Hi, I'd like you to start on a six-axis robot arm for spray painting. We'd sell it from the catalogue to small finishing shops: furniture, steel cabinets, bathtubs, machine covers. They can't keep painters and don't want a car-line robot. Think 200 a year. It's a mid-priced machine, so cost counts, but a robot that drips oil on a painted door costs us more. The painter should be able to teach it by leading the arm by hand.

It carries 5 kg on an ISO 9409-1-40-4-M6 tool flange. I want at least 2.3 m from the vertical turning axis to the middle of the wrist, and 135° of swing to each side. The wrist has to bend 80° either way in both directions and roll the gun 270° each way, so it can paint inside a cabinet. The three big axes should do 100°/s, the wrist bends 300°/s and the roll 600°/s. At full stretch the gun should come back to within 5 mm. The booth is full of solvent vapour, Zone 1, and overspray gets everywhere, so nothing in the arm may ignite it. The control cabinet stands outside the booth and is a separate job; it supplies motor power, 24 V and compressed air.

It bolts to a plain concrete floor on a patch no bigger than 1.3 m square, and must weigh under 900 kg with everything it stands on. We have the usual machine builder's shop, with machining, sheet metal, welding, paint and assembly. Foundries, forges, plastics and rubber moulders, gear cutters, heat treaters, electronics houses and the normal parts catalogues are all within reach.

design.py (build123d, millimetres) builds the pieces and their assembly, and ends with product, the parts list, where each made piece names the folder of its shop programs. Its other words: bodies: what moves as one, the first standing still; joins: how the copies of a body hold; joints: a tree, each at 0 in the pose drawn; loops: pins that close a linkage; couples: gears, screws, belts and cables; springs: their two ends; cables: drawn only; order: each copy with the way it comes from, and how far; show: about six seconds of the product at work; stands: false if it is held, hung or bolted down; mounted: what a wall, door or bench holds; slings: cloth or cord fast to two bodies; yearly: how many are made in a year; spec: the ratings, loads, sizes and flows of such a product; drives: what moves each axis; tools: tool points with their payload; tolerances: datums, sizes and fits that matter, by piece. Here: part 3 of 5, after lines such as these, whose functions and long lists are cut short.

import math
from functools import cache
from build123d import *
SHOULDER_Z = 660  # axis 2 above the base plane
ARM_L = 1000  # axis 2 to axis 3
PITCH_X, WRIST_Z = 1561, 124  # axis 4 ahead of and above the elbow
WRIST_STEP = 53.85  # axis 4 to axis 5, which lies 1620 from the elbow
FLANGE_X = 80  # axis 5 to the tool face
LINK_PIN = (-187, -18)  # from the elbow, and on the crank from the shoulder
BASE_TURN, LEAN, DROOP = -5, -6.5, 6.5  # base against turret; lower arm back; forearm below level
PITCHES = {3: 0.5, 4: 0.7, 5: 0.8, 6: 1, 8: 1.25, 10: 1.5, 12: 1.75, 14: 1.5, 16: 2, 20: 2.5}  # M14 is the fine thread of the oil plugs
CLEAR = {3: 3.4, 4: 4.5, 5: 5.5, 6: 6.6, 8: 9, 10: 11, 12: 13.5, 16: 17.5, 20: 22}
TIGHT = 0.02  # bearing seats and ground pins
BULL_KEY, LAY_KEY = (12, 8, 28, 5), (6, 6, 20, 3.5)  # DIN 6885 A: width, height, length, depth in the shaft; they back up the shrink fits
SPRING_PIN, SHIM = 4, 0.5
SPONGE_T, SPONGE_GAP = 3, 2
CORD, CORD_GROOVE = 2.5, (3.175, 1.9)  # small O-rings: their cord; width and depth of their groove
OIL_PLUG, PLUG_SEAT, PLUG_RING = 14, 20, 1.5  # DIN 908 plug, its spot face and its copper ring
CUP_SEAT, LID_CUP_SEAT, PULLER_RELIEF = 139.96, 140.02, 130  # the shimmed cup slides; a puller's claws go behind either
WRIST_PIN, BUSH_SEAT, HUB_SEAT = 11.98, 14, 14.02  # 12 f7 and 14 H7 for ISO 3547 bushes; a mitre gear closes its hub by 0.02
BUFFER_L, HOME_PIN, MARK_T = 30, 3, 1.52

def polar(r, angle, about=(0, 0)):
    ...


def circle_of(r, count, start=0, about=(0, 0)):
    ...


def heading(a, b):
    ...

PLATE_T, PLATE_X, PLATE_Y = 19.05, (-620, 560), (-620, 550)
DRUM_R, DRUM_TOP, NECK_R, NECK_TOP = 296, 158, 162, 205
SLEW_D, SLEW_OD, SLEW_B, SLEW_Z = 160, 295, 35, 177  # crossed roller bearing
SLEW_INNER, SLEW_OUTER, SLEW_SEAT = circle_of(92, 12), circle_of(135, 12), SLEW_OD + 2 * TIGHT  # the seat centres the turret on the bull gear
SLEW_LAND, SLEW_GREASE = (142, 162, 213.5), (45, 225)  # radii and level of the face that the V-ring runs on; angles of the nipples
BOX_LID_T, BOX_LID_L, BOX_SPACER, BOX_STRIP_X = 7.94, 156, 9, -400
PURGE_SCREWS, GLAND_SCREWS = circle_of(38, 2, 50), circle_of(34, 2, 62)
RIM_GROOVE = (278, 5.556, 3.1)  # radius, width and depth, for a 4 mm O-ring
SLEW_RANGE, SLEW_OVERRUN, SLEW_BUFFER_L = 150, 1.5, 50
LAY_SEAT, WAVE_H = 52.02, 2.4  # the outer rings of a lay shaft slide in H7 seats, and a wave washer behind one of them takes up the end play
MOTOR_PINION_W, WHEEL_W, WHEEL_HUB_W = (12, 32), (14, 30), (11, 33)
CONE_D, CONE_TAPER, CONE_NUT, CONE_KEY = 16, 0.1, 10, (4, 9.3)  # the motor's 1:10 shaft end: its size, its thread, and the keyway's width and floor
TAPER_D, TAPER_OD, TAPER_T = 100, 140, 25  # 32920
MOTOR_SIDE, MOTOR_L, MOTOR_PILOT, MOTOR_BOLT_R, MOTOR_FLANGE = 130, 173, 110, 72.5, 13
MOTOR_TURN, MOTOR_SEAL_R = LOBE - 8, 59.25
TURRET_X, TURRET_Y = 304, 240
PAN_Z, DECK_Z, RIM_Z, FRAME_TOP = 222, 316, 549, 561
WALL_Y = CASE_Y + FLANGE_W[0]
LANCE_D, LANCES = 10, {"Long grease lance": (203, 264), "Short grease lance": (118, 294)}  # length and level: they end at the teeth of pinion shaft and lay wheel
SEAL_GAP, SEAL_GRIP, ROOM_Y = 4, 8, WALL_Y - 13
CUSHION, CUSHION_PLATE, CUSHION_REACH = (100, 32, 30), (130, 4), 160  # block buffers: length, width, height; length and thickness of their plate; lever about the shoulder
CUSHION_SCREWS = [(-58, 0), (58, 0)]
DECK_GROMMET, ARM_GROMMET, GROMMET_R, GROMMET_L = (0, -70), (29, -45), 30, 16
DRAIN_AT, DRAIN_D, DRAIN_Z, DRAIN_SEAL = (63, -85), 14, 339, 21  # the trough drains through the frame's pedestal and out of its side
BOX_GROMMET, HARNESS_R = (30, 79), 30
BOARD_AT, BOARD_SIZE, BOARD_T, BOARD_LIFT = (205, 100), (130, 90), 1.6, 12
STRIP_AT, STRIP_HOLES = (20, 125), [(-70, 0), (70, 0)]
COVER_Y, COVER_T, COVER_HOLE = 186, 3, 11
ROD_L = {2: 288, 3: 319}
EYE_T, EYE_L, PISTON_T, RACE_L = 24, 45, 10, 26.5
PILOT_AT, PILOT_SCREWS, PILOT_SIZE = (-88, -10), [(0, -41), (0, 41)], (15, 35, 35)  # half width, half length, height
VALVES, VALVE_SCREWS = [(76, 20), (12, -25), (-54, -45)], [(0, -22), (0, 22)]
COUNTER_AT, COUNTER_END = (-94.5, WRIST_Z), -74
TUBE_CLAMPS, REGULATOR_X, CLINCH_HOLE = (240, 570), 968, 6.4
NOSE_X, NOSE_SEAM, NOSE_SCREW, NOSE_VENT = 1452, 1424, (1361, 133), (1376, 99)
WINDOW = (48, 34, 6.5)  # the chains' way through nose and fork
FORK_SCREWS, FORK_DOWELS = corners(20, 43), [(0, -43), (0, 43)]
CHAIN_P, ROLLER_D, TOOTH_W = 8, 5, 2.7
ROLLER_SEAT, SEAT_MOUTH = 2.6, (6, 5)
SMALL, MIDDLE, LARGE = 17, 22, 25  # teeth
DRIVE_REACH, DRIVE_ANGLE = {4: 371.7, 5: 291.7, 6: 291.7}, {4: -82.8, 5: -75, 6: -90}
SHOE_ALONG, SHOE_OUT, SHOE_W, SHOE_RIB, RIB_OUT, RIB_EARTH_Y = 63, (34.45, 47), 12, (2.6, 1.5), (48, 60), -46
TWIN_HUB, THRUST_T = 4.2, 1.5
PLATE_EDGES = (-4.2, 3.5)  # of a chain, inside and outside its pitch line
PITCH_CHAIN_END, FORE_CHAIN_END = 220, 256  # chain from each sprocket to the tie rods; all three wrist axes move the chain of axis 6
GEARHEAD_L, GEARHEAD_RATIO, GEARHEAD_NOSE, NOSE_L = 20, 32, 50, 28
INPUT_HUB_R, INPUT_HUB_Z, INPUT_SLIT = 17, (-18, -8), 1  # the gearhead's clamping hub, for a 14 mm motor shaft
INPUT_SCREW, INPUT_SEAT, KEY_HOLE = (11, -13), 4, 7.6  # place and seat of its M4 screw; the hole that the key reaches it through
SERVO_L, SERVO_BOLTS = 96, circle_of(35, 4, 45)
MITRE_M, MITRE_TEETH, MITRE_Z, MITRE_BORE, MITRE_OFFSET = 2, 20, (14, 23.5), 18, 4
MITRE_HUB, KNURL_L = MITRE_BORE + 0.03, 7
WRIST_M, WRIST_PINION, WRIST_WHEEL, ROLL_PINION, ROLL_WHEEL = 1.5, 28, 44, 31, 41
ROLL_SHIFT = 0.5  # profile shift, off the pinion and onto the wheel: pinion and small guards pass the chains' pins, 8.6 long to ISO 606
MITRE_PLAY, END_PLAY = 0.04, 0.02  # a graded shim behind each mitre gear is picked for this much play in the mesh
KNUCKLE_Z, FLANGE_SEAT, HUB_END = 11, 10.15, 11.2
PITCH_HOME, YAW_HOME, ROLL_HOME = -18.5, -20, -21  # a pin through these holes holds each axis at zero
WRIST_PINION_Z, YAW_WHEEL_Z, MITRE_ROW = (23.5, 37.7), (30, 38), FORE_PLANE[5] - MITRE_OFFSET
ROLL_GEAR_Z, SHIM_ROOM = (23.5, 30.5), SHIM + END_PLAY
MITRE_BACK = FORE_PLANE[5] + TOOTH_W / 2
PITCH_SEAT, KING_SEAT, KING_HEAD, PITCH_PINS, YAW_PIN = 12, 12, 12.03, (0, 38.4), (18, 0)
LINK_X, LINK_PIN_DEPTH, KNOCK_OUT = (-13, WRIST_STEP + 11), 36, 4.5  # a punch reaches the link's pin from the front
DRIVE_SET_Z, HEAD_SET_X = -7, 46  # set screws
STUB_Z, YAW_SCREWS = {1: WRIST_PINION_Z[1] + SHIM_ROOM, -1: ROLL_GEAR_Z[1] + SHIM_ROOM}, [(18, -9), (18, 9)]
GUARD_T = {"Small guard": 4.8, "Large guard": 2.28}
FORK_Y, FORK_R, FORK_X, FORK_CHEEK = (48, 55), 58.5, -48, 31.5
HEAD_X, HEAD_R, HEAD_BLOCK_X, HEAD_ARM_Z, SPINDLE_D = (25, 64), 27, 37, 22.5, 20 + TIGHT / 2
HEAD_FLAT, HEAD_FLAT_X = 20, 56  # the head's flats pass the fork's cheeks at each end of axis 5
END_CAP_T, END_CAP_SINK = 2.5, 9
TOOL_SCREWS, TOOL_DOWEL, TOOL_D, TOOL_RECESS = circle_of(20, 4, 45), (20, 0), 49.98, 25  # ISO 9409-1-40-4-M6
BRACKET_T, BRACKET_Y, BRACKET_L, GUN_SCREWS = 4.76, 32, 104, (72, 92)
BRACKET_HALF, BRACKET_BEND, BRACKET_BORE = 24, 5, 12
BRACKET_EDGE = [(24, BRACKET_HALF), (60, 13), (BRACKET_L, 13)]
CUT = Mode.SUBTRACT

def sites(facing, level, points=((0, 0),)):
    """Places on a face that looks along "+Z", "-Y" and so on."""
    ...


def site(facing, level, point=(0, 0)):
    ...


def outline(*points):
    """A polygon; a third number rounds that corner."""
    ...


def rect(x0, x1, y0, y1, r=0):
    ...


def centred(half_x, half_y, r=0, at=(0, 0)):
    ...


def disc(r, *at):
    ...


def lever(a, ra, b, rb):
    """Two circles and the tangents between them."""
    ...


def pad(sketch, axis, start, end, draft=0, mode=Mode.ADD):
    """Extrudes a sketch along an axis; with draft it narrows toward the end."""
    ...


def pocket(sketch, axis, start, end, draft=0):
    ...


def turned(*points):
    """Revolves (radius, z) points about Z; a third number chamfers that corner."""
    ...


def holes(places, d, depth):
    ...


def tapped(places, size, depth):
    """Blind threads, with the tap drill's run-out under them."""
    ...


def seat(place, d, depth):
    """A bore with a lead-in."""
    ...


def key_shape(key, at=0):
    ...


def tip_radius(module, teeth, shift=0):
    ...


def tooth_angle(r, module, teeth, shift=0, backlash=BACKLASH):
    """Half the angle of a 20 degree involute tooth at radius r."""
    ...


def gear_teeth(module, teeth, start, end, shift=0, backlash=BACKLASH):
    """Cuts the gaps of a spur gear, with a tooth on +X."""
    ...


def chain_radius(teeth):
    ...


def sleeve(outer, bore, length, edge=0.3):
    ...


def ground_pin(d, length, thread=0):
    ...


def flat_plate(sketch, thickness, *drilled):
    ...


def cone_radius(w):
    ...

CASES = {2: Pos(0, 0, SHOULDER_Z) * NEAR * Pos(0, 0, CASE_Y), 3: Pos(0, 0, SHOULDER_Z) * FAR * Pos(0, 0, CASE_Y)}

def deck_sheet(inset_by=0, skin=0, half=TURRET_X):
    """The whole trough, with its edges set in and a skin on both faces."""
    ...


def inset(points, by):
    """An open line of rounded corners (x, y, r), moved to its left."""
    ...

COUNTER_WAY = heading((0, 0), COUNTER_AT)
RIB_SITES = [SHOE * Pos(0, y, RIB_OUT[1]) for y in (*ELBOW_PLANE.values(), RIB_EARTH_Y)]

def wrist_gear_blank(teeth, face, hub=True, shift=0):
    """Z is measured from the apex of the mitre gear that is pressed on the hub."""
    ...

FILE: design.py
def wrist_gear(teeth, face, hub=True, shift=0):
    with BuildPart() as part:
        add(wrist_gear_blank(teeth, face, hub, shift))
        gear_teeth(WRIST_M, teeth, *face, shift)
        if not hub:
            holes(sites("+Z", face[1], YAW_SCREWS), CLEAR[5], face[1] - face[0])
            holes([site("+Z", face[1], YAW_PIN)], SPRING_PIN, face[1] - face[0])
            holes([site("+Z", face[1], (YAW_HOME, 0))], HOME_PIN, face[1] - face[0])
    return part.part


def make_wrist_pinion():
    return wrist_gear(WRIST_PINION, WRIST_PINION_Z)


def make_yaw_wheel():
    return wrist_gear(WRIST_WHEEL, YAW_WHEEL_Z, hub=False)


def make_roll_pinion():
    return wrist_gear(ROLL_PINION, ROLL_GEAR_Z, shift=-ROLL_SHIFT)


def make_roll_wheel():
    return wrist_gear(ROLL_WHEEL, ROLL_GEAR_Z, shift=ROLL_SHIFT)

def make_small_guard():
    """Retains a pinion, and holds the boot off its teeth."""
    top, rim = GUARD_T["Small guard"], tip_radius(WRIST_M, ROLL_PINION, -ROLL_SHIFT)
    with BuildPart() as part:
        turned((CLEAR[6] / 2, 0), (9, 0), (9, top - 2), (rim, top - 2, 0.3), (rim, top, 1), (CLEAR[6] / 2, top))
    return part.part


def make_large_guard():
    """Holds the boot off the yaw wheel or the roll wheel."""
    return flat_plate(disc(tip_radius(WRIST_M, WRIST_WHEEL) + 2) - lever(YAW_SCREWS[0], 5.5, YAW_SCREWS[1], 5.5), GUARD_T["Large guard"], (CLEAR[6], [(0, 0), (YAW_HOME, 0)]))


def wrist_fork_blank():
    with BuildPart() as part:
        add(Rot(0, 90, 0) * Pos(0, 0, NOSE_X - PITCH_X) * sleeve(2 * FORK_R, 0, PITCH_X - NOSE_X + FORK_CHEEK + 1, 0.5))
    return part.part


def make_wrist_fork():
    with BuildPart() as part:
        add(wrist_fork_blank())
        pocket(centred(70, 70) - centred(FORK_Y[1], FORK_CHEEK), "X", FORK_X, 40)  # the cheeks cover the chains' sides, and the boot folds on them
        pocket(centred(FORK_Y[0], 70), "X", FORK_X, 40)
        pocket(rect(0, 40, -40, 40) - disc(FORK_CHEEK), "Y", -FORK_R, FORK_R)
        pocket(centred(*WINDOW), "X", NOSE_X - PITCH_X, FORK_X)
        holes([site("+Y", FORK_Y[1])], BUSH_SEAT, 2 * FORK_Y[1])
        holes([site("+Y", FORK_Y[1], (PITCH_HOME, 0))], HOME_PIN, FORK_Y[1] - FORK_Y[0])
        holes(sites("-X", NOSE_X - PITCH_X, FORK_DOWELS), 6 + TIGHT, 7)
        holes(sites("+X", FORK_X, FORK_SCREWS), CLEAR[6], 70)
        holes(sites("+X", FORK_X, FORK_SCREWS), 11, PITCH_X + FORK_X - NOSE_X - 22)
    return part.part


def make_wrist_link():
    wide = HUB_END + MITRE_OFFSET - 0.2
    half = [(LINK_X[0], wide, 3), (11, wide, 4), (22, 10, 8), (LINK_X[1], 10, 9.9)]
    with BuildPart() as part:
        pad(outline(*half, *[(x, -y, r) for x, y, r in half[::-1]]), "Z", -KNUCKLE_Z, KNUCKLE_Z)
        for facing, side in (("-Z", -1), ("+Z", 1)):
            pocket(rect(WRIST_STEP - 12, WRIST_STEP + 12, -12, 12), "Z", side * FLANGE_SEAT, side * KNUCKLE_Z)
            pad(disc(WRIST_PIN / 2, (0, side * MITRE_OFFSET)), "Z", 0, side * STUB_Z[side])
            tapped([site(facing, side * STUB_Z[side], (0, side * MITRE_OFFSET))], 6, 12)
        holes([site("+Y", wide)], PITCH_SEAT, 2 * wide)
        holes([site("-X", LINK_X[0])], SPRING_PIN, LINK_PIN_DEPTH)
        holes([site("+X", LINK_X[1])], KNOCK_OUT, LINK_X[1] - LINK_X[0] - LINK_PIN_DEPTH)
        holes([site("+Z", KNUCKLE_Z, (WRIST_STEP, 0))], BUSH_SEAT, 2 * KNUCKLE_Z)
        holes([site("+Z", KNUCKLE_Z, (WRIST_STEP + YAW_HOME, 0))], HOME_PIN, 6)
    return part.part


def make_wrist_head():
    (x0, x1), top = HEAD_X, YAW_WHEEL_Z[0]
    with BuildPart() as part:
        pad(disc(HEAD_R), "X", HEAD_BLOCK_X, x1)
        pocket(centred(40, 40) - centred(HEAD_FLAT, 35), "X", HEAD_BLOCK_X, HEAD_FLAT_X)
        pad(outline((-HEAD_FLAT, -21, 10), (HEAD_FLAT, -21, 10), (HEAD_FLAT, top), (-HEAD_FLAT, top)), "X", x0, HEAD_BLOCK_X)
        pad(outline((-12, -HEAD_FLAT, 18), (x0, -HEAD_FLAT), (x0, HEAD_FLAT), (-12, HEAD_FLAT, 18)), "Z", HEAD_ARM_Z, top)
        pad(disc(11), "Z", HUB_END, top)
        holes([site("+Z", top)], KING_SEAT, top)
        holes([site("+X", x1, (ROLL_HOME, 0))], HOME_PIN, 6)
        holes(sites("+Z", top, YAW_SCREWS), 5, top - HEAD_ARM_Z)
        holes([site("+Z", top, YAW_PIN)], SPRING_PIN, top - HEAD_ARM_Z)
        holes([site("+Z", HEAD_R, (HEAD_SET_X, 0))], 5, HEAD_R)
        holes([site("+X", x1)], 28, x1 - x0)
        seat(site("+X", x1), 32 - TIGHT, x1 - x0 - 3)
    return part.part


def make_pitch_shaft():
    with BuildPart() as part:
        add(ground_pin(WRIST_PIN, 2 * FORK_Y[1]))
        holes(sites("+X", 6, [(0, FORK_Y[1] + y) for y in PITCH_PINS]), SPRING_PIN, 12)
    return part.part


def make_pitch_spacer():
    return sleeve(20, 12.1, FORK_Y[0] - MITRE_BACK - SHIM_ROOM)


def make_king_pin():
    """Only its upper end is a press fit; the rest passes the head freely and runs in the bushes."""
    step, top = STUB_Z[-1] + HUB_END, STUB_Z[-1] + YAW_WHEEL_Z[1]
    with BuildPart() as part:
        turned((0, 0), (WRIST_PIN / 2, 0, 0.8), (WRIST_PIN / 2, step), (KING_HEAD / 2, step), (KING_HEAD / 2, top, 0.8), (0, top))
        tapped([site("+Z", top), site("-Z", 0)], 6, 12)
    return part.part


def make_bearing_spacer():
    return sleeve(31.9, 28, HEAD_X[1] - HEAD_X[0] - 17)


def tool_flange_blank():
    r, seat_r, face = MITRE_HUB / 2, SPINDLE_D / 2, FLANGE_X
    with BuildPart() as part:
        turned((0, MITRE_Z[0]), (r, MITRE_Z[0], 0.5), (r, MITRE_Z[1]), (seat_r, MITRE_Z[1], 0.3), (seat_r, HEAD_X[1]), (11.8, HEAD_X[1]), (11.8, HEAD_X[1] + 2),
               (TOOL_D / 2, HEAD_X[1] + 2, 0.5), (TOOL_D / 2, face, 0.5), (TOOL_RECESS / 2, face, 0.5), (TOOL_RECESS / 2, face - 6), (0, face - 6))
    return part.part


def make_tool_flange():
    """Tool face to ISO 9409-1-40-4-M6."""
    with BuildPart() as part:
        add(tool_flange_blank())
        holes(sites("+Z", FLANGE_X, TOOL_SCREWS), 6, FLANGE_X - HEAD_X[1] - 2)
        holes([site("+Z", FLANGE_X, TOOL_DOWEL)], 6.01, 8)
        holes([site("+Z", FLANGE_X, (ROLL_HOME, 0))], HOME_PIN, FLANGE_X - HEAD_X[1] - 2)
        tapped([site("-Z", MITRE_Z[0])], 4, 11)
    return part.part


def make_spindle_spacer():
    """Between the mitre gear and the rear bearing: the spindle can't move outward."""
    return sleeve(23.6, 20.1, HEAD_X[0] + 3 - MITRE_Z[1] - 0.05)


def spindle_cap_blank():
    return sleeve(21, 0, END_CAP_T)


def make_spindle_cap():
    with BuildPart() as part:
        add(spindle_cap_blank())
        with Locations(site("+Z", END_CAP_T)):
            CounterSinkHole(CLEAR[4] / 2, END_CAP_SINK / 2, counter_sink_angle=90)
    return part.part


def make_bracket_spigot():
    """Centres the gun's bracket in the flange's 25 H7 recess"""
    r, shank = (TOOL_RECESS - TIGHT) / 2, BRACKET_BORE / 2 + TIGHT
    with BuildPart() as part:
        turned((0, -5), (r, -5, 0.5), (r, 0), (shank, 0), (shank, 4.5, 0.5), (0, 4.5))
    return part.part


BOOT_CUFFS, CUFF_SQUEEZE = (FORK_R + 2.3, HEAD_R + 2.3), 0.5
BOOT_WALL = 1.2  # conductive FKM of 55 Shore A, which stands chain oil, xylene, toluene and naphtha and tears at 250 %; a full bend stretches it by 30 % over the guards and takes about 3 N m
BAND_X = NOSE_X + 3 - PITCH_X, NOSE_X + 13 - PITCH_X
BOOT = [(BOOT_CUFFS[0], NOSE_X + 1), (BOOT_CUFFS[0], 1590, 200), (56, 1648, 14), (BOOT_CUFFS[1], 1669, 4), (BOOT_CUFFS[1], 1678)]  # radius, x


def boot_line(wall):
    return [(r, x - PITCH_X, edge) for r, x, edge in inset(BOOT, wall)]


def make_wrist_boot():
    with BuildPart() as part:
        revolve(Plane.XZ * outline(*boot_line(0), *boot_line(BOOT_WALL)[::-1]), Axis.Z)
        for r, skin, a, length in ((FORK_R, BOOT_CUFFS[0], BOOT[0][1] - PITCH_X, 16), (HEAD_R, BOOT_CUFFS[1], BOOT[-1][1] - PITCH_X, -6)):  # the bands squeeze the cuffs by 18 %
            turned((r - CUFF_SQUEEZE, a, 0.5), (skin - 1, a), (skin - 1, a + length), (r - CUFF_SQUEEZE, a + length, 0.5))
        for a in (BAND_X[0] - 2, BAND_X[1]):  # beads beside the band
            turned((BOOT_CUFFS[0] - 1, a), (BOOT_CUFFS[0] + 1, a, 0.3), (BOOT_CUFFS[0] + 1, a + 2, 0.3), (BOOT_CUFFS[0] - 1, a + 2))
    return part.part


def make_gun_bracket():
    t, y, half = BRACKET_T, BRACKET_Y, BRACKET_HALF
    with BuildPart() as part:
        pad(outline((0, -half), (t, -half), (t, y, BRACKET_BEND), (BRACKET_L, y), (BRACKET_L, y + t), (0, y + t, BRACKET_BEND + t)), "Z", -half, half)
        holes(sites("+X", t, TOOL_SCREWS), CLEAR[6], t)
        holes([site("+X", t)], BRACKET_BORE, t)
        holes([site("+X", t, TOOL_DOWEL)], 6 - TIGHT, t)
        for side in (-1, 1):
            pocket(outline(*[(x, side * z) for x, z in (*BRACKET_EDGE, (BRACKET_L, half))]), "Y", y, y + t)
        holes(sites("+Y", y + t, [(x, 0) for x in GUN_SCREWS]), CLEAR[5], t)
    return part.part


# ================================================================ bought parts
CAP_HEAD = {3: (5.5, 2.5), 4: (7, 3), 5: (8.5, 4), 6: (10, 5), 8: (13, 6), 10: (16, 8), 12: (18, 10), 16: (24, 14), 20: (30, 17)}  # head, key
BUTTON_HEAD = {4: (7.6, 2.5), 5: (9.5, 3), 6: (10.5, 4), 8: (14, 5)}


def hexagon(across_flats):
    return outline(*circle_of(across_flats / math.sqrt(3), 6))


def screw(standard, d, length):
    shank = [(0, -length), (d / 2, -length, min(0.6, 0.12 * d)), (d / 2, 0)]
    with BuildPart() as part:
        if standard == "ISO4762":
            head, key = CAP_HEAD[d]
            turned(*shank, (head / 2, 0), (head / 2, d, d / 10), (0, d))
            pocket(hexagon(key), "Z", 0.45 * d, d)
        elif standard == "ISO7380":
            head, key = BUTTON_HEAD[d]
            turned(*shank, (head / 2, 0), (head / 2, 0.1 * d), (0.42 * head, 0.35 * d), (0.62 * key, 0.55 * d), (0, 0.55 * d))
            pocket(hexagon(key), "Z", 0.22 * d, d)
        elif standard == "ISO10642":
            turned(*shank[:2], (d / 2, -0.62 * d), (1.12 * d, 0), (0, 0))
            pocket(hexagon(BUTTON_HEAD[d][1]), "Z", -0.44 * d, 0)
        elif standard == "ISO4028":
            turned((0, -length), (2.75, -length), (2.75, d / 2 - length), (d / 2, d / 2 - length, 0.6), (d / 2, 0), (0, 0))
            pocket(hexagon(d / 2), "Z", -0.6 * d, 0)
        else:
            turned(*shank, (0, 0))
            if standard == "ISO4017":
                pad(hexagon(1.5 * d), "Z", 0, 0.625 * d)
            if standard == "ISO4026":
                pocket(hexagon(d / 2), "Z", -0.6 * d, 0)
    return part.part


def stack(*steps, bore=None):
    """Sketches one upon another along Z: (sketch, from, to); bore: (d, from, to)."""
    with BuildPart() as part:
        for sketch, a, b in steps:
            pad(sketch, "Z", a, b)
        if bore:
            pocket(disc(bore[0] / 2), "Z", *bore[1:])
    return part.part


GREASE_NIPPLE_D = 6  # thread, major diameter
GREASE_NIPPLE_DEEP = 5.5  # length of the thread
GREASE_NIPPLE_AF = 7  # hexagon, across flats
GREASE_NIPPLE_BODY = 3  # height of the hexagon
GREASE_NIPPLE_ANGLE = 0  # the head's lean from the thread's axis
GREASE_NIPPLE_Z = 3  # height at which the head's axis leaves the thread's
GREASE_NIPPLE_OUT = 0  # along the head's axis to its foot
GREASE_NIPPLE_HEAD = 6.5  # diameter of the head's bead, which the coupler grips


def make_grease_nipple_nipple():
    lean = math.radians(GREASE_NIPPLE_ANGLE)
    along = (math.sin(lean), 0, math.cos(lean))
    with BuildPart() as nipple:
        Cylinder(GREASE_NIPPLE_D / 2, GREASE_NIPPLE_DEEP, align=(Align.CENTER, Align.CENTER, Align.MAX))
        chamfer(nipple.edges().group_by(Axis.Z)[0], 0.6)
        with BuildSketch():
            RegularPolygon(GREASE_NIPPLE_AF / 2, 6, major_radius=False, rotation=30)  # a flat faces +x
        extrude(amount=GREASE_NIPPLE_BODY)
        with BuildSketch(Plane(origin=(0, 0, GREASE_NIPPLE_Z), x_dir=(along[2], 0, -along[0]), z_dir=(0, -1, 0))):  # half the head
            f = GREASE_NIPPLE_OUT
            Polygon((0, 0), (3, 0), (3, f), (2.45, f + 1.4), (2.45, f + 2.8), (GREASE_NIPPLE_HEAD / 2, f + 3.8), (GREASE_NIPPLE_HEAD / 2, f + 4.9), (1.6, f + 7.5), (0, f + 7.5), align=None)
        revolve(axis=Axis((0, 0, GREASE_NIPPLE_Z), along))
        with Locations(Plane(origin=(0, 0, GREASE_NIPPLE_Z), x_dir=(along[2], 0, -along[0]), z_dir=along).offset(GREASE_NIPPLE_OUT + 7.5)):
            Cylinder(1, 1, mode=Mode.SUBTRACT)
            with Locations((0, 0, -0.9)):
                Sphere(0.9)  # the ball that closes it
        with Locations((0, 0, -GREASE_NIPPLE_DEEP)):
            Cylinder(1.25, GREASE_NIPPLE_DEEP + GREASE_NIPPLE_Z, align=(Align.CENTER, Align.CENTER, Align.MIN), mode=Mode.SUBTRACT)
    return nipple.part


PARALLEL_KEY_B = 6  # width
PARALLEL_KEY_H = 6  # height
PARALLEL_KEY_L = 20  # length over the round ends
PARALLEL_KEY_CHAMFER = 0.3  # chamfer of the long edges


def make_parallel_key_key():
    with BuildPart() as key:
        with BuildSketch():
            SlotOverall(PARALLEL_KEY_L, PARALLEL_KEY_B)
        extrude(amount=PARALLEL_KEY_H)
        chamfer(key.faces().sort_by(Axis.Z)[0].edges() + key.faces().sort_by(Axis.Z)[-1].edges(), PARALLEL_KEY_CHAMFER)
    return key.part


def ring(outer, bore, length):
    return stack((disc(outer / 2), 0, length), bore=(bore, 0, length))


def round_part(*points):
    with BuildPart() as part:
        turned(*points)
    return part.part


def inner_ring(outer, bore, width):
    return round_part((bore / 2, 0, 0.3), (outer / 2, 0), (outer / 2, width), (bore / 2, width, 0.3))


def deep_groove_ring(outer):
    """Of a 6205."""
    with BuildPart() as part:
        add(sleeve(52, 34.2, 15) if outer else inner_ring(33.6, 25, 15))
        with Locations((0, 0, 7.5)):
            Torus(19.5, 3.9 if outer else 4.1, mode=Mode.ADD if outer else CUT)
    return part.part


SLEW_PITCH_R, SLEW_VEE = 113.75, 9.9


def make_slewing_outer_ring():
    p, c = SLEW_PITCH_R + 0.25, SLEW_B / 2
    with BuildPart() as part:
        turned((p, 0), (SLEW_OD / 2, 0, 1.7), (SLEW_OD / 2, SLEW_B, 1.7), (p, SLEW_B), (p, c + SLEW_VEE), (p + SLEW_VEE, c), (p, c - SLEW_VEE))
        holes(sites("+Z", SLEW_B, SLEW_OUTER), CLEAR[10], SLEW_B)
        holes(sites("+Z", SLEW_B, SLEW_OUTER), 17.5, 10.8)
        pocket(disc(SLEW_OD) - disc(SLEW_OD / 2 - 1), "Z", c - 3, c + 3)
        holes([Rot(0, 0, a) * site("+X", SLEW_OD / 2, (0, c)) for a in SLEW_GREASE], 3, 27)
    return part.part


def make_slewing_inner_ring():
    p, c = SLEW_PITCH_R, SLEW_B / 2
    with BuildPart() as part:
        turned((SLEW_D / 2, 0, 1.7), (p, 0), (p, c - SLEW_VEE), (p + SLEW_VEE, c), (p, c + SLEW_VEE), (p, SLEW_B), (SLEW_D / 2, SLEW_B, 1.7))
        holes(sites("+Z", SLEW_B, SLEW_INNER), 10, SLEW_B)
    return part.part


THIN_B, THIN_PITCH_R, THIN_BALL_R, THIN_GROOVE_R = 13, 56.25, 3.5, 3.65  # 61820: width, pitch circle, balls and raceway


def make_foot_bearing_outer_ring():
    """It floats in its seat, and the balls in its groove hold it along the axis."""
    with BuildPart() as part:
        add(ring(125, 112.2, THIN_B))
        with Locations((0, 0, THIN_B / 2)):
            Torus(THIN_PITCH_R, THIN_GROOVE_R, mode=CUT)
    return part.part


def make_foot_bearing_inner_ring():
    with BuildPart() as part:
        add(inner_ring(112, 100, THIN_B))
        with Locations((0, 0, THIN_B / 2)):
            Torus(THIN_PITCH_R, THIN_BALL_R)
    return part.part


def make_taper_cup():
    return round_part((62.5, 0), (TAPER_OD / 2, 0, 1), (TAPER_OD / 2, 20, 0.5), (66.5, 20))


def make_taper_cone():
    return round_part((TAPER_D / 2, 0.5), (55, 0.5), (55, 2.5), (62.8, 1.7), (66.3, 19.2), (58, 21), (58, TAPER_T), (TAPER_D / 2, TAPER_T, 1))


def lip_seal(d, outer, width=12):
    r, h = d / 2, (outer - d) / 2
    return round_part((r + 2.6, 0), (r + h, 0, 0.8), (r + h, width, 0.8), (r + h - 2.5, width), (r + h - 2.5, 3.4), (r + 4, 3.4), (r + 4, 11.4), (r + 2.8, 11.4), (r, 8.6), (r + 2.4, 3.4))


def flanged(side, bolt_r, relief):
    """A motor's square section, relieved at its screws."""
    return centred(side / 2, side / 2) - disc(relief, *circle_of(bolt_r + relief / 2, 4, 45))


MOTOR_PLUG_X, MOTOR_PLUGS = 80, (-85, -125)  # power with brake; resolver


def make_main_motor():
    with BuildPart() as part:
        pad(centred(MOTOR_SIDE / 2, MOTOR_SIDE / 2) & disc(82.5), "Z", 0, -MOTOR_FLANGE)
        pad(flanged(MOTOR_SIDE, MOTOR_BOLT_R, 20), "Z", -MOTOR_FLANGE, -MOTOR_L + 28)
        pad(disc(60), "Z", -MOTOR_L + 28, -MOTOR_L)
        pad(disc(MOTOR_PILOT / 2 - TIGHT), "Z", 0, 5)
        pad(disc(12, *[(0, z) for z in MOTOR_PLUGS]), "X", 60, MOTOR_PLUG_X)
        holes(sites("+Z", 0, circle_of(MOTOR_BOLT_R, 4, 45)), CLEAR[8], MOTOR_FLANGE)
        pocket(disc(9.55), "Z", 5, -160)
        pocket(disc(35.5), "Z", -19.9, -110.1)
    return part.part


def make_main_rotor():
    (a, b), (width, floor), thread = MOTOR_PINION_W, CONE_KEY, CONE_NUT / 2
    with BuildPart() as part:
        turned((0, -158), (9.5, -158), (9.5, -110), (35, -110), (35, -20), (9.5, -20), (9.5, a - 3), (cone_radius(a - 3), a - 3),
               (cone_radius(b - 1), b - 1), (thread, b - 1), (thread, b + 13, 0.6), (0, b + 13))
        pad(rect(5, floor - 0.3, 0.01 - width / 2, width / 2 - 0.01), "Z", a + 2, b - 2)
    return part.part


def make_wave_washer():
    outer, inner, t = 51.6, 43.5, 0.6
    wave = (WAVE_H - t) / 2
    rims = [Edge.make_spline([(*polar(d / 2, a), wave + wave * math.cos(math.radians(3 * a))) for a in range(0, 360, 10)], periodic=True) for d in (inner, outer)]
    with BuildPart() as part:
        extrude(Face.make_surface_from_curves(*rims), t, dir=(0, 0, 1))
    return part.part


def oil_plug(*head):
    r = OIL_PLUG / 2
    with BuildPart() as part:
        turned((0, -12), (r, -12, 1), (r, -2.25), (r - 1.2, -2.25), (r - 1.2, 0), (9.5, 0), *head, (0, head[-1][1]))
        pocket(hexagon(6), "Z", head[-1][1], head[-1][1] - 7)
    return part.part


def make_gearhead():
    with BuildPart() as part:
        add(stack((disc(GEARHEAD_NOSE / 2), 0, NOSE_L), (centred(30, 30, 4), 0, -GEARHEAD_L), bore=(14.1, NOSE_L, -GEARHEAD_L)))
        pocket(disc(20.5), "Z", 16.1, 3.9)
        pocket(disc(10.05), "Z", 4, INPUT_HUB_Z[1])
        pocket(disc(INPUT_HUB_R + 1), "Z", INPUT_HUB_Z[1] + 0.1, INPUT_HUB_Z[0] - 0.1)
        holes([site("+Y", 30, INPUT_SCREW)], KEY_HOLE, 30)
        holes(sites("+Z", 0, SERVO_BOLTS), 5, 10)
        holes(sites("-Z", -GEARHEAD_L, SERVO_BOLTS), 4, 9)
    return part.part


def make_gearhead_output():
    return stack((disc(20), 4, 16), (disc(7), 16, NOSE_L + 28), (rect(5, 9, -2.49, 2.49), NOSE_L + 2, NOSE_L + 27))


INPUT_THREAD = site("+Y", -INPUT_SLIT / 2, INPUT_SCREW)


def make_gearhead_pinion():
    """The gearhead's input; a screw draws its slit hub shut on the motor's shaft."""
    (low, high), top = INPUT_HUB_Z, 3.8
    with BuildPart() as part:
        add(stack((disc(INPUT_HUB_R), low, high), (disc(10), high, top), bore=(14, low, top)))
        pocket(rect(0, INPUT_HUB_R, -INPUT_SLIT / 2, INPUT_SLIT / 2), "Z", low, top)
        holes([site("+Y", INPUT_HUB_R, INPUT_SCREW)], KEY_HOLE, INPUT_HUB_R - INPUT_SEAT)
        holes([site("+Y", INPUT_SEAT, INPUT_SCREW)], CLEAR[4], INPUT_SEAT)
        holes([INPUT_THREAD], 4, INPUT_HUB_R)
    return part.part


SERVO_PLUG = (35, -45)


def make_wrist_motor():
    with BuildPart() as part:
        add(stack((centred(30, 30, 4), 0, -6), (flanged(60, 35, 10), -6, -SERVO_L), (rect(-14, 14, 30, 40), SERVO_PLUG[1], -70), bore=(14.1, 0, -70)))
        pocket(disc(15.5), "Z", -11.9, -50.1)
        holes(sites("+Z", 0, SERVO_BOLTS), CLEAR[4], 6)
    return part.part


def make_wrist_rotor():
    return round_part((0, -68), (7, -68), (7, -50), (15, -50), (15, -12), (7, -12), (7, GEARHEAD_L + 3), (0, GEARHEAD_L + 3))


def make_mitre_gear():
    """Apex at the origin, a tooth on +X."""
    cone = MITRE_M * MITRE_TEETH / math.sqrt(2)
    flank = [(h, (cone + h) * math.radians(tooth_angle(cone + h, MITRE_M, MITRE_TEETH * math.sqrt(2), backlash=MITRE_PLAY / 2))) for h in (-3, -1, 0.5, MITRE_M)]
    tooth = outline(*flank, *[(h, -w) for h, w in flank[::-1]]).face()
    with BuildPart() as part:
        turned((MITRE_BORE / 2, MITRE_Z[0]), (12, MITRE_Z[0]), (18.4, 21.6), (16.5, MITRE_Z[1]), (MITRE_BORE / 2, MITRE_Z[1]))
        one = loft([Rot(0, 45, 0) * Pos(0, 0, cone * k) * tooth.transform_geometry(Matrix([[k, 0, 0, 0], [0, k, 0, 0], [0, 0, 1, 0]])) for k in (0.7, 1)], mode=Mode.PRIVATE)
        with PolarLocations(0, MITRE_TEETH):
            add(one)
    return part.part


def chain(span, teeth, phases, rods=0):
    """A closed roller chain from a sprocket at the origin to one on +X; tie rods take the place of all but `rods` mm at each end."""
    ra, rb = (chain_radius(z) for z in teeth)
    leave = math.degrees(math.acos((ra - rb) / span))
    sunk = ROLLER_SEAT - ROLLER_D / 2 - TIGHT  # the rollers bed in their seats
    first = [polar(ra - sunk, a) for a in sorted((phases[0] + 360 * k / teeth[0]) % 360 for k in range(teeth[0])) if leave <= a <= 360 - leave]
    second = [polar(rb - sunk, a, (span, 0)) for a in sorted((phases[1] + 360 * k / teeth[1] + 180) % 360 - 180 for k in range(teeth[1])) if abs(a) <= leave]
    rollers = first + second
    for a, b in ((first[0], second[-1]), (first[-1], second[0])):
        count = int((rods or math.dist(a, b) / 2 - 2.7) / CHAIN_P)
        rollers += [polar(CHAIN_P * k, heading(p, q), p) for p, q in ((a, b), (b, a)) for k in range(1, count + 1)]
        if not rods and math.dist(a, b) / 2 - count * CHAIN_P > 6:
            rollers.append(polar(math.dist(a, b) / 2, heading(a, b), a))
    inside, outside = (lever((0, 0), ra + edge, (span, 0), rb + edge) for edge in PLATE_EDGES)
    band = outside - inside
    with BuildPart() as part:
        for side in (-1, 1):
            pad(band - rect(rods + 30, span - rods - 30, -50, 50) if rods else band, "Z", side * 1.5, side * 3.2)
        pad(disc(ROLLER_D / 2, *rollers), "Z", -1.5, 1.5)
        if rods:
            pad(band & rect(rods + 10, span - rods - 10, -50, 50), "Z", -1.5, 1.5)
            extrude(Pos(*polar(ra - 0.35, leave)) * Rot(0, 0, leave - 90) * (Plane.YZ.offset(rods + 30) * hexagon(8)), 40)  # turnbuckle
    return part.part


WRIST_SKEW = heading((0, MITRE_OFFSET), (WRIST_STEP, 0))


def arm_chain(axis):
    return chain(DRIVE_REACH[axis], (LARGE, SMALL), (LEAN - DROOP - DRIVE_ANGLE[axis], 0))


def make_elbow_chain():
    return chain(math.hypot(*COUNTER_AT), (LARGE, LARGE), (-COUNTER_WAY, -COUNTER_WAY))


def forearm_chain(teeth, end):
    return chain(PITCH_X - COUNTER_AT[0], (LARGE, teeth), (0, 0), rods=end)


def make_lifting_eye():
    with BuildPart() as part:
        turned((0, -27), (8, -27, 1), (8, 0), (17.5, 0), (17.5, 5), (10, 12), (0, 12))
        with Locations((0, 0, 32)):
            Torus(24.5, 7, rotation=(90, 0, 0))
    return part.part


def buffer(d, length):
    return round_part((0, -13), (4, -13, 0.6), (4, 0), (d / 2, 0), (d / 2, length, 3), (0, length))


def make_block_buffer():
    (length, width, height), (plate, t) = CUSHION, CUSHION_PLATE
    with BuildPart() as part:
        add(flat_plate(centred(plate / 2, width / 2, 3), t, (CLEAR[6], CUSHION_SCREWS)))
        pad(centred(length / 2, width / 2, 2), "Z", t, t + height)
    return part.part


def o_ring(r, width, depth):
    """As it is squeezed."""
    edge = round(width / 4.5, 1)
    return round_part((r - width / 2, -0.2, edge), (r + width / 2, -0.2, edge), (r + width / 2, depth + 0.2, edge), (r - width / 2, depth + 0.2, edge))


def make_slewing_seal():
    """A V-ring, stretched on the bearing's rim, with its lip against the pan."""
    r, lip = SLEW_OD / 2 - 0.3, SLEW_LAND[2] - NECK_TOP + 0.2
    return round_part((r, 0), (r + 6.5, 0), (r + 6.5, 3.6), (r + 2, 4.2), (r + 7.5, lip - 0.8), (r + 7, lip), (r + 6, lip), (r, 5))


def make_deck_seal():
    with BuildPart() as part:
        add(deck_sheet(-SEAL_GAP - 0.3, 1.5, TURRET_X - 19))
        add(deck_sheet(SEAL_GRIP, 2), mode=CUT)
        add(deck_sheet(0, -0.1), mode=CUT)
        pocket(centred(400, 400), "Y", 0, WALL_Y)
    return part.part


def make_terminal_strip():
    with BuildPart() as part:
        pad(centred(76, 18), "Z", 0, 4)
        for k in range(20):
            pad(centred(2.7, 18, 0, (6.2 * (k - 9.5), 0)), "Z", 4, 30)
        pad(centred(61, 17), "Z", 4, 26)
        holes(sites("+Z", 4, STRIP_HOLES), CLEAR[4], 4)
    return part.part


def eared(body, ears):
    """A fitting with a flange for two screws."""
    with BuildPart() as part:
        add(body)
        for at in ears:
            pad(lever((0, 0), 20, at, 8) - disc(15), "Z", 0, 4)
        holes(sites("+Z", 4, ears), CLEAR[6], 4)
    return part.part


def make_pilot_valves():
    x, y, height = PILOT_SIZE
    with BuildPart() as part:
        add(stack((centred(x, y + 12, 3), 0, -3.5), (centred(x, y), -3.5, -height)))
        holes(sites("+Z", 0, PILOT_SCREWS), CLEAR[4], 3.5)
    return part.part


HARNESS_WAYS = {"power": (22, (0, -13)), "signal": (9, (19, 1)), "earth": (6, (-18, -12)), "air": (6, (-20, 1)), "purge": (10, (9, 16)), "vent": (16, (-9, 14))}
ARM_WAYS = {**{(kind, n): (d, (10 * (n - 5), y)) for kind, d, y in (("power", 8, -16), ("resolver", 6, -6)) for n in (4, 5, 6)},
            "return": (16, (0, 12)), "valves": (6, (-19, -6)), "earth": (6, (19, -6)), "air": (6, (-16, 6)), "purge": (10, (16, 7))}
HOSE_WAYS = {"signal": (9, (0, -7)), "purge": (10, (0, 6.5)), "air": (6, (8.5, -0.5)), "switch": (5, (-8.5, -0.5))}


def pierced(grommet, ways):
    with BuildPart() as part:
        add(grommet)
        for d, at in ways.values():
            holes([site("+Z", 20, at)], d, 30)
    return part.part


VALVE_PORT = (30, 30)  # reach and height of the ports


def make_paint_regulator():
    with BuildPart() as part:
        add(stack((centred(20, 29, 6), 0, 5), (disc(15), 5, 46), (disc(16.5), 46, 66), (hexagon(12), 66, 74)))
        pad(disc(6.5, (0, VALVE_PORT[1])), "X", -VALVE_PORT[0], VALVE_PORT[0])
        holes(sites("+Z", 5, VALVE_SCREWS), CLEAR[5], 5)
    return part.part


GUN_PORTS, GUN_PORT_Z = [(76, 0), (90, -3), (97, 9)], 26


def make_spray_gun():
    with BuildPart() as part:
        pad(rect(64, 106, -13, BRACKET_Y, 3), "Z", -13, 13)
        pad(disc(12), "X", 106, 122)
        pad(disc(9), "X", 122, 134, 25)
        pad(disc(5.5, *GUN_PORTS), "Z", 13, GUN_PORT_Z)
        holes(sites("+Y", BRACKET_Y, [(x, 0) for x in GUN_SCREWS]), 5, 10)
    return part.part


# ================================================================ list of pieces
ORANGE, BLACK = "#e0822d paint", "#17191b paint"
IRON, DUCTILE, CAST_AL, SHEET_AL, AL = "cast iron", "ductile iron", "aluminium A356", "aluminium 5052-H32", "aluminium 6061-T6"
S235, C45, ALLOY, CASE_STEEL = "mild steel S235", "steel C45", "alloy steel 42CrMo4", "case-hardening steel 16MnCr5"
SHAFTING, STAINLESS, ACETAL, FKM = "bearing steel 100Cr6", "stainless steel 304", "acetal (POM)", "rubber FKM"
MADE = [
    (S235, "#573c3a paint", ["Floor plate"]),
    (DUCTILE, BLACK, ["Base", "Turret pan", "Turret frame", "Arm foot", "Elbow crank", "Stop lug"]),
    (IRON, BLACK, ["Gear case", "Gear lid"]),
    (CAST_AL, BLACK, ["Connection box", "Lower arm"]),
    (CAST_AL, ORANGE, ["End cover", "Elbow housing", "Elbow hatch", "Forearm root", "Forearm nose"]),
    (SHEET_AL, BLACK, ["Box lid", "Side plate"]),
    (SHEET_AL, ORANGE, ["Rear lid", "Forearm half", "Far forearm half", "Arm pointer"]),
    (S235, BLACK, ["Turret deck", "Rear deck", "Deck strap", "Deck collar", "Spring can", "Can cap", "Can foot", "Link tube", "Link eye"]),
    (C45, ORANGE, ["Stop block"]),
    (ALLOY, BLACK, ["Stop yoke"]),
    (S235, "blackened steel", list(LANCES)),
    (C45, "blackened steel", ["Long spring crank", "Short spring crank", "Rod eye", "Elbow collar", "Sprocket spacer", "Bearing spacer", "Spindle spacer", "Spindle cap"]),
    (C45, "steel", ["King post", "Twin sprocket", "Wide sprocket", "Drive sprocket", "Journal sprocket", "Pitch sprocket", "Mitre sprocket"]),
    (ALLOY, "steel", ["Bull gear", "Lay wheel", "Shoulder shaft", "Wrist pinion", "Yaw wheel", "Roll pinion", "Roll wheel", "Wrist link"]),
    (CASE_STEEL, "steel", ["Pinion shaft", "Motor pinion"]),
    (SHAFTING, "ground steel", ["Tail pin", "Crank pin", "Elbow shaft", "Countershaft", "Pitch shaft", "King pin"]),
    (STAINLESS, "stainless steel", ["Valve plate", "Splash plate", "Elbow pointer", "Pin cap", "Tool flange", "Gun bracket", "Bracket spigot", "Large guard", "Drive clamp", "Zero plate", "Rating plate", "Regulator plate", "Drain spout"]),
    ("aluminium 7075-T6", "aluminium", ["Wrist fork", "Wrist head"]),
    (AL, BLACK, ["Elbow cap"]),
    ("phosphor bronze", "bronze", ["Spring piston", "Pitch spacer", "Small guard"]),
    (AL, "aluminium", ["Drive spacer", "Drive support"]),
    ("spring steel", "blackened steel", ["Arm spring", "Inner arm spring", "Forearm spring", "Inner forearm spring"]),
    (ACETAL, "black plastic", ["Hose clamp", "Hose cuff", "Chain guide", "Chain shoe"]),
    ("PP", "black plastic", ["Domed cover"]),  # filled with carbon, so that it conducts; its seats stay free of paint and earth it
    (FKM, "black rubber", ["Wrist boot", "Strap gasket"]),
    ("foam", "black rubber", ["Box gasket", "End gasket", "Side gasket"]),
    ("FR4", "green plastic", ["Measurement board"]),
]
PIECES = {name: {"folder": name.lower().replace(" ", "_"), "material": material, "finish": finish} for material, finish, names in MADE for name in names}
MAKERS = {name: globals()["make_" + entry["folder"]] for name, entry in PIECES.items()}


def threads(places, d, depth, male=False, pitch=None):
    return [{"male": male, "d": d, "pitch": pitch or PITCHES[d], "from": p.position, "to": (p * Pos(0, 0, -depth)).position} for p in places]


def buy(name, sold_as, maker, grams=None, material="steel", finish="steel", **more):
    MAKERS[name] = maker
    PIECES[name] = {"bought": sold_as, **({"grams": grams, "material": material, "finish": finish} if grams else {}), **more}


def stud(d, length):
    return threads([Location()], d, length, male=True)


PIECES["Rod eye"]["threads"] = threads([site("-Z", -EYE_L)], 16, 19)

PIECES["Elbow housing"]["threads"] = threads(RIB_SITES, 8, RIB_OUT[1] - RIB_OUT[0])
PIECES["Spring piston"]["threads"] = threads([site("+Z", 8)], 16, PISTON_T + 8)
SLEWING = "bolted crossed roller bearing 160 x 295 x 35, static 173 kN, with grease groove and holes in the outer ring"
TAPER = "taper roller bearing 32920, 100 x 140 x 25"
THIN = "sealed deep groove ball bearing 61820-2RS C3, 100 x 125 x 13"
MAIN_MOTOR = "brushless servo motor 130 mm, 400 V 1.5 kW, 9.5 N m, 28 N m peak, with resolver, thermal protector, 24 V power-off brake, oil seal and keyed 1:10 taper shaft"
WRIST_MOTOR = "brushless servo motor 60 mm, 230 V 200 W, 0.64 N m, 1.9 N m peak, 5000 rpm, with resolver, thermal protector and 24 V power-off brake of 1.3 N m"
GEARHEAD = "planetary gearbox 60 mm, 32:1, 40 N m, clamping hub 14, keyed shaft 14 x 28 in a crossed roller bearing for 32 N m of tilt"
CHAIN = "prestretched roller chain 05B-1 with oil-filled sintered bushes and shot-peened plates, fatigue limit 1.26 kN"
buy("Slewing outer ring", SLEWING, make_slewing_outer_ring, 6546)
buy("Slewing inner ring", SLEWING, make_slewing_inner_ring, 4854, threads=threads(sites("+Z", SLEW_B, SLEW_INNER), 10, SLEW_B))
buy("Taper cup", TAPER, make_taper_cup, 360)
buy("Taper cone", TAPER, make_taper_cone, 790)
buy("Foot bearing outer ring", THIN, make_foot_bearing_outer_ring, 170)
buy("Foot bearing inner ring", THIN, make_foot_bearing_inner_ring, 140)
buy("Bearing 6205 outer ring", "BEARING 6205", lambda: deep_groove_ring(outer=True))
buy("Bearing 6205 inner ring", "BEARING 6205", lambda: deep_groove_ring(outer=False))
buy("Wave washer", "wave spring washer for bearing 6205, 51.6 x 43.5 x 0.6, 100 N", make_wave_washer, 2.85, "spring steel", flexible=True)
buy("Bearing 6805 outer ring", "BEARING 6805", lambda: sleeve(37, 29.3, 7))
buy("Bearing 6805 inner ring", "BEARING 6805", lambda: inner_ring(28.8, 25, 7))
buy("Bearing 6804 outer ring", "BEARING 6804", lambda: sleeve(32, 24.3, 7))
buy("Bearing 6804 inner ring", "BEARING 6804", lambda: inner_ring(23.8, 20, 7))
buy("Needle bearing", "drawn cup needle bearing HK2516-2RS, 25 x 32 x 16", lambda: sleeve(32, 25.04, 16, 0.6), 27)
buy("Pivot bearing", "drawn cup needle bearing HK2524-2RS, 25 x 32 x 24, static 30 kN", lambda: sleeve(32, 25.04, EYE_T, 0.6), 47)
buy("Pivot race", "hardened inner ring IR 20 x 25 x 26.5", lambda: sleeve(24.99, 20.05, RACE_L), 36)
buy("Pivot washer", "shim ring DIN 988 25 x 35 x 1", lambda: ring(35, 25.1, 1), 3.7)
buy("Thrust washer", "PTFE-faced thrust washer 26 x 44 x 1.5", lambda: ring(44, 26, THRUST_T), 11, finish="bronze")
buy("Mitre shim", "bronze thrust shim 12 x 18 x 0.5, graded in steps of 0.02", lambda: ring(18, 12.1, SHIM), 0.6, "phosphor bronze", "bronze")
buy("Long bush", "wrapped bush 12 x 14 x 15, PTFE-lined", lambda: sleeve(14.05, 12.02, 15), 4.5, finish="bronze")
buy("Flanged bush", "wrapped flanged bush 12 x 14 x 9, PTFE-lined", lambda: round_part((6.01, -8), (7.025, -8, 0.3), (7.025, 0), (10, 0), (10, 1), (6.01, 1)), 4, finish="bronze")
buy("Short bush", "wrapped bush 12 x 14 x 6, PTFE-lined", lambda: sleeve(14.05, 12.02, 6), 1.8, finish="bronze")
buy("Shaft seal", "rotary shaft seal 100 x 120 x 12, type A, FKM", lambda: lip_seal(100, 120), 91, FKM, "black rubber")
buy("Neck seal", "rotary shaft seal 120 x 150 x 12, type A, FKM", lambda: lip_seal(120, 150), 150, FKM, "black rubber")
buy("Slewing seal", "V-ring seal VL-300, FKM", make_slewing_seal, 62, FKM, "black rubber")
buy("Motor seal", "O-ring 116 x 2.5, FKM", lambda: o_ring(MOTOR_SEAL_R, CORD, CORD_GROOVE[1]), 3.4, FKM, "black rubber")
buy("Drain seal", "O-ring 16 x 2.5, FKM", lambda: o_ring((DRAIN_SEAL - CORD) / 2, CORD, CORD_GROOVE[1]), 0.5, FKM, "black rubber")
PLUG_THREAD = threads([Pos(0, 0, -2.25)], OIL_PLUG, 9.75, male=True)
buy("Oil plug", "screw plug DIN908 M14x1.5, steel, hexagon socket 6", lambda: oil_plug((9.5, 3, 0.5)), 18.3, finish="zinc steel", threads=PLUG_THREAD)
buy("Breather", "filler plug M14x1.5 with breather valve, hexagon socket 6", lambda: oil_plug((9.5, 3), (7, 3), (7, 6), (9, 6), (9, 13, 1)), 30, "brass", "brass", threads=PLUG_THREAD)
buy("Plug ring", "flat sealing ring DIN 7603 14 x 18 x 1.5, copper, for M14", lambda: ring(18, 14.2, PLUG_RING), 1.3, "copper", "copper")
buy("Main motor", MAIN_MOTOR, make_main_motor, 8200, finish="dark grey paint")
buy("Main rotor", MAIN_MOTOR, make_main_rotor, 2800, threads=threads([site("+Z", MOTOR_PINION_W[1] + 13)], CONE_NUT, 14, male=True))
buy("Pinion washer", "ISO7089 M10", lambda: ring(20, 10.5, 2))
buy("Pinion nut", "ISO4032 M10", lambda: stack((hexagon(16), 0, 8.4), bore=(CONE_NUT, 0, 8.4)))
buy("Wrist motor", WRIST_MOTOR, make_wrist_motor, 1050, finish="dark grey paint")
buy("Wrist rotor", WRIST_MOTOR, make_wrist_rotor, 250)
buy("Gearhead", GEARHEAD, make_gearhead, 655, threads=threads(sites("+Z", 0, SERVO_BOLTS), 5, 10) + threads(sites("-Z", -GEARHEAD_L, SERVO_BOLTS), 4, 9))
buy("Gearhead output", GEARHEAD, make_gearhead_output, 190)
buy("Gearhead pinion", GEARHEAD, make_gearhead_pinion, 65, threads=threads([INPUT_THREAD], 4, 10))
buy("Mitre gear", "mitre bevel gear, module 2, 20 teeth, teeth hardened and ground, soft bore 18", make_mitre_gear, 60)
buy("Long arm chain", CHAIN + ", 114 pitches", lambda: arm_chain(4), 165)
buy("Short arm chain", CHAIN + ", 94 pitches", lambda: arm_chain(6), 140)
buy("Elbow chain", CHAIN + ", 64 pitches", make_elbow_chain, 92)
buy("Forearm chain", CHAIN + ", two lengths joined by tie rods and a turnbuckle", lambda: forearm_chain(SMALL, FORE_CHAIN_END), 640)
buy("Pitch chain", CHAIN + ", two lengths joined by tie rods and a turnbuckle", lambda: forearm_chain(MIDDLE, PITCH_CHAIN_END), 640)
buy("Lifting eye", "eye bolt DIN580 M16, 700 kg, steel C15E, zinc-plated", make_lifting_eye, 273, finish="zinc steel", threads=stud(16, 27))
buy("Buffer", "solid polyurethane buffer 32 x 50, 90 Shore A, M8 stud", lambda: buffer(32, SLEW_BUFFER_L), 58, "rubber", "#c9cf9f plastic", threads=stud(8, 13))  # 250 J in 25 mm, 25 kN
buy("Arm buffer", "solid polyurethane buffer 40 x 30, 90 Shore A, M8 stud", lambda: buffer(40, BUFFER_L), 56, "rubber", "#c9cf9f plastic", threads=stud(8, 13))  # 90 J in 8 mm, 23 kN
buy("Block buffer", "solid polyurethane block buffer 100 x 32 x 30, 90 Shore A, on a steel plate", make_block_buffer, 245, "rubber", "black rubber")  # 280 J in 9 mm, 63 kN
buy("Base seal", "O-ring 552 x 4, EPDM", lambda: o_ring(RIM_GROOVE[0], 4.6, RIM_GROOVE[2]), 26, "rubber", "black rubber")
buy("Deck seal", "clip-on FKM edge seal with a hollow lip, for 2 mm sheet, cut to length and mitred", make_deck_seal, 64, FKM, "black rubber")
buy("Conduit gland", "nickel-plated flanged conduit gland, size 32, with its gasket", lambda: eared(stack((disc(15.9), -18, 0), (disc(23), 0, 24), bore=(26, -18, 24)), GLAND_SCREWS), 230, "brass", "nickel")
buy("Cable insert", "sealing insert 26 x 16 for one cable of 22", lambda: sleeve(27.6, HARNESS_WAYS["power"][0], 16, 1), 3.4, "rubber", "black rubber")
buy("Hose insert", "sealing insert 26 x 16, four ways", lambda: pierced(sleeve(27.6, 0, 16, 1), HOSE_WAYS), 7, "rubber", "black rubber")
buy("Terminal strip", "terminal strip, 20 double-deck poles with coded plugs, 2.5 mm2, 500 V 24 A", make_terminal_strip, 220, "PA6", "grey plastic")
buy("Purge unit", "purge relief valve with flame screen, flow switch and 0.5 mbar pressure switch", lambda: eared(stack((disc(11.9), -16, 0), (disc(31), 0, 20)), PURGE_SCREWS), 320, "stainless steel", "stainless steel")
buy("Lid spacer", "steel spacer 6.4 x 9 x 2", lambda: ring(BOX_SPACER, 6.4, SPONGE_GAP), 0.5)
buy("Cover sleeve", "steel spacer 8.4 x 11 x 2.9", lambda: ring(COVER_HOLE - 0.2, 8.4, COVER_T - 0.1), 0.9)  # it takes the screw's load off the plastic, but for the squeeze that earths the cover; where forming leaves the sheet thinner than 3, the sleeve is faced to 0.1 less than the sheet
buy("Cover standoff", "hexagon standoff M8 x 100, male and female", lambda: stack((disc(4), -12, 0), (hexagon(17), 0, 100), bore=(8, 84, 100)), 195,
    threads=stud(8, 12) + threads([site("+Z", 100)], 8, 16))
buy("Board standoff", "hexagon standoff M3 x 12, male and female", lambda: stack((disc(1.5), -6, 0), (hexagon(5.5), 0, BOARD_LIFT), bore=(3, 5, BOARD_LIFT)), 2.5, "brass", "brass",
    threads=stud(3, 6) + threads([site("+Z", BOARD_LIFT)], 3, 7))
buy("Arm grommet", "slit FKM grommet plug 60 x 16, eleven ways", lambda: pierced(sleeve(2 * GROMMET_R + 1.4, 0, GROMMET_L, 1), ARM_WAYS), 68, FKM, "black rubber")
buy("Harness grommet", "slit rubber grommet plug 60 x 10, six ways, with strain relief", lambda: pierced(sleeve(2 * HARNESS_R + 1.4, 0, 10, 1), HARNESS_WAYS), 31, "rubber", "black rubber")
buy("Pilot valves", "block of four proportional pilot pressure valves, 24 V 1 W each, 0 to 10 V for 0 to 6 bar", make_pilot_valves, 190, AL, "aluminium")
buy("Large key", "parallel key DIN6885 A 12 x 8 x 28, steel C45", lambda: stack((Rot(0, 0, 90) * key_shape(BULL_KEY), 0, BULL_KEY[1])), 19.4, C45)
buy("Small key", "parallel key DIN6885 A 6 x 6 x 20, steel C45", make_parallel_key_key, 5.29, C45)
buy("Drive dowel", "hardened dowel pin ISO 8734 10 x 30", lambda: sleeve(10, 0, 30, 1), 18)
buy("Long spring pin", "coiled spring pin ISO 8748 4 x 24, heavy duty, 13.5 kN", lambda: sleeve(SPRING_PIN + TIGHT, 2, 24), 1.8)
buy("Short spring pin", "slotted spring pin ISO 8752 4 x 16, heavy duty", lambda: sleeve(SPRING_PIN + TIGHT, 2.4, 16), 1)
buy("Short set screw", "ISO4026 M5x8", lambda: screw("ISO4026", 5, 8))
buy("Long set screw", "ISO4026 M5x10", lambda: screw("ISO4026", 5, 10))
buy("Port plug", "ISO4026 M4x5", lambda: screw("ISO4026", 4, 5))
buy("Levelling screw", "ISO4026 M16x20", lambda: screw("ISO4026", 16, 20))
buy("Spindle screw", "ISO10642 M4x12", lambda: screw("ISO10642", 4, 12))
buy("Tension screw", "set screw with dog point ISO 4028 M8 x 50", lambda: screw("ISO4028", 8, 50), 15, threads=stud(8, 46))
buy("Tension nut", "ISO4032 M8", lambda: stack((hexagon(13), 0, 6.8), bore=(8, 0, 6.8)))
buy("Pointer pin", "slotted spring pin ISO 8752 3 x 6, heavy duty", lambda: sleeve(HOME_PIN + TIGHT, 1.8, 6), 0.2)
buy("Small dowel", "ISO2338 6x12", lambda: sleeve(6, 0, 12, 0.6))
buy("Bearing shim", "laminated shim 130 x 139.5 x 0.5, peeled to set the preload", lambda: ring(139.5, PULLER_RELIEF, SHIM), 8)
buy("Grease nipple", "grease nipple M6, DIN 71412 A, straight", make_grease_nipple_nipple, 3.1, "zinc steel", "zinc steel", threads=stud(GREASE_NIPPLE_D, GREASE_NIPPLE_DEEP))
buy("Toothed washer", "toothed lock washer DIN 6798 A M8", lambda: ring(15, 8.4, 0.8), 0.7)
buy("Clinch nut", "CLINCH M5", lambda: stack((disc(CLINCH_HOLE / 2), -0.9, 0), (disc(4.35), 0, 2), bore=(5, -0.9, 2)))
buy("Case washer", "ISO7089 M12", lambda: ring(24, 13, 2.5))
buy("Thin nut", "ISO4035 M16", lambda: stack((hexagon(24), 0, 8), bore=(16, 0, 8)))
buy("Large boot band", "stepless boot clamp 120 x 10", lambda: ring(2 * BOOT_CUFFS[0] + 1.6, 2 * BOOT_CUFFS[0], 10), 24, STAINLESS, "stainless steel")
buy("Tube fitting", "bulkhead fitting M6, 6 mm push-in outside, barb for 4 mm tube inside", lambda: stack((disc(1.6), -12, -4.5), (disc(3), -4.5, 0), (hexagon(12), 0, 8), (disc(5.8), 8, 17), bore=(2, -12, 17)), 10, "brass", "nickel", threads=stud(6, 4.5))
buy("Silencer", "sintered bronze silencer M6", lambda: stack((disc(3), -4.5, 0), (hexagon(15), 0, 5), (disc(7), 5, 14)), 14, "brass", "brass", threads=stud(6, 4.5))
buy("Paint regulator", "air-piloted paint and air regulator, 7 bar", make_paint_regulator, 380, "stainless steel", "stainless steel")
buy("Spray gun", "compact automatic air spray gun", make_spray_gun, 290, "stainless steel", "stainless steel", threads=threads(sites("+Y", BRACKET_Y, [(x, 0) for x in GUN_SCREWS]), 5, 10))
buy("Earth lug", "ring terminal M8, 16 mm2", lambda: flat_plate(lever((0, 0), 8, (24, 0), 4), 2, (8.4, [(0, 0)])), 6, "copper", "tin")
buy("Boot band", "stepless boot clamp 58 x 5", lambda: ring(2 * BOOT_CUFFS[1] + 1.2, 2 * BOOT_CUFFS[1], 5), 4.5, STAINLESS, "stainless steel")
buy("Dowel", "ISO2338 8x24", lambda: sleeve(8, 0, 24, 0.8))
buy("Foot washer", "ISO7089 M20", lambda: ring(37, 21, 3))
buy("Cover washer", "large washer ISO 7093 M8 x 24", lambda: ring(24, 8.4, 2), 6.2, finish="zinc steel")
buy("Lock nut", "ISO4032 M16", lambda: stack((hexagon(24), 0, 14.8), bore=(16, 0, 14.8)))
buy("Short pull rod", f"ROD M16x{ROD_L[2]}", lambda: screw("ROD", 16, ROD_L[2]))
buy("Long pull rod", f"ROD M16x{ROD_L[3]}", lambda: screw("ROD", 16, ROD_L[3]))

TURRET = Pos(0, 0, PLATE_T)
BASE = TURRET * Rot(0, 0, BASE_TURN)
SHOULDER = TURRET * Pos(0, 0, SHOULDER_Z)
ARM = SHOULDER * Rot(0, LEAN, 0)
CRANK = SHOULDER * Rot(0, DROOP, 0)
LINK = CRANK * Pos(LINK_PIN[0], 0, LINK_PIN[1]) * Rot(0, LEAN - DROOP, 0)
FOREARM = ARM * Pos(0, 0, ARM_L) * Rot(0, DROOP - LEAN, 0)
WRIST = FOREARM * Pos(PITCH_X, 0, WRIST_Z)
HEAD = WRIST * Pos(WRIST_STEP, 0, 0)
TOOL = HEAD * Pos(FLANGE_X, 0, 0)
FLIP = Rot(180, 0, 0)
TRAINS = {1: TURRET * Pos(0, 0, DECK_Z) * FLIP, 2: TURRET * CASES[2], 3: TURRET * CASES[3]}
DRIVEN = {1: "base", 2: "lower arm", 3: "crank"}  # what carries each bull gear

# ================================================================ copies, in the order of assembly
PLACES, BODIES, JOINS, JOINTS, COUPLES, LOOPS, SPRINGS, DRIVES = {}, {"base": []}, [], [], [], [], [], []
UP, DOWN = (0, 0, 1), (0, 0, -1)
HEADS = {"ISO4762": "Cap screw", "ISO7380": "Button screw", "ISO4017": "Hexagon bolt"}


def point(frame, *p):
    return (frame * Pos(*p)).position if p else frame.position


def way(frame, *v):
    return point(frame, *v) - frame.position


def last(name, back=0):
    return f"{name}-{len(PLACES[name]) - back}"


def fit(name, body, places, come=UP, travel=60, **joins):
    """Places copies and gives their step. They come along `come`, in their own frame; press=copy joins them so."""
    places, copies = places if isinstance(places, list) else [places], []
    for place in places:
        PLACES.setdefault(name, []).append(place)
        copies.append(last(name))
    BODIES.setdefault(body, []).extend(copies)
    JOINS.extend([copy, other, how] for how, other in joins.items() for copy in copies)
    return {"put": copies, "from": way(places[0], *come), "travel": travel}


def together(*steps):
    return {**steps[0], "put": [copy for step in steps for copy in step["put"]]}


def by_path(step, frame, *moves):
    return {"put": step["put"], "path": [way(frame, *move) for move in moves]}


def in_place(step, how="threaded"):
    return {"put": step["put"], "in_place": how}


def group(name, steps, frame, *moves):
    return [{"group": name, "steps": steps}, by_path({"put": ["@" + name]}, frame, *moves)]


def screws(d, length, body, frame, places, standard="ISO4762"):
    """Cap screws are of class 12.9. All but the earth screws are set with medium thread locker, which seals them too."""
    name = f"{HEADS[standard]} M{d}x{length}"
    buy(name, f"{standard} M{d}x{length}", lambda: screw(standard, d, length))
    PIECES[name]["finish"] = "zinc steel"
    return fit(name, body, [frame * p for p in places], travel=length + 2)


def buttons(*args):
    return screws(*args, standard="ISO7380")


def bearing(kind, place, come, housing, shaft, travel=30):
    """Both rings; housing and shaft are (body, copy), with no copy where the ring slides."""
    return together(*(fit(f"{kind} {which} ring", body, place, come, travel, **({"press": copy} if copy else {})) for which, (body, copy) in (("outer", housing), ("inner", shaft))))


def needles(body, middle, travel=40, *, within):
    return fit("Needle bearing", body, middle * Pos(0, 0, -8), UP, travel, press=within)


def hinge(name, on, frame, moves=None, **more):
    """About the frame's Z."""
    JOINTS.append({"name": name, "type": "hinge", "on": on, "moves": moves or name, "at": point(frame), "axis": way(frame, *UP), **more})


def couple(follows, drive, follower, driver, **how):
    COUPLES.append({"follows": follows, "drive": drive, "between": [follower, driver], **how})


def drive(axis, kind, rated, peak, speed, **more):
    DRIVES.append({"joint": f"axis {axis}", "by": [last(kind + " motor"), last(kind + " rotor")], "rated": rated, "peak": peak, "speed": speed, **more})


ABOUT_Y, ABOUT_X = site("+Y", 0), site("+X", 0)
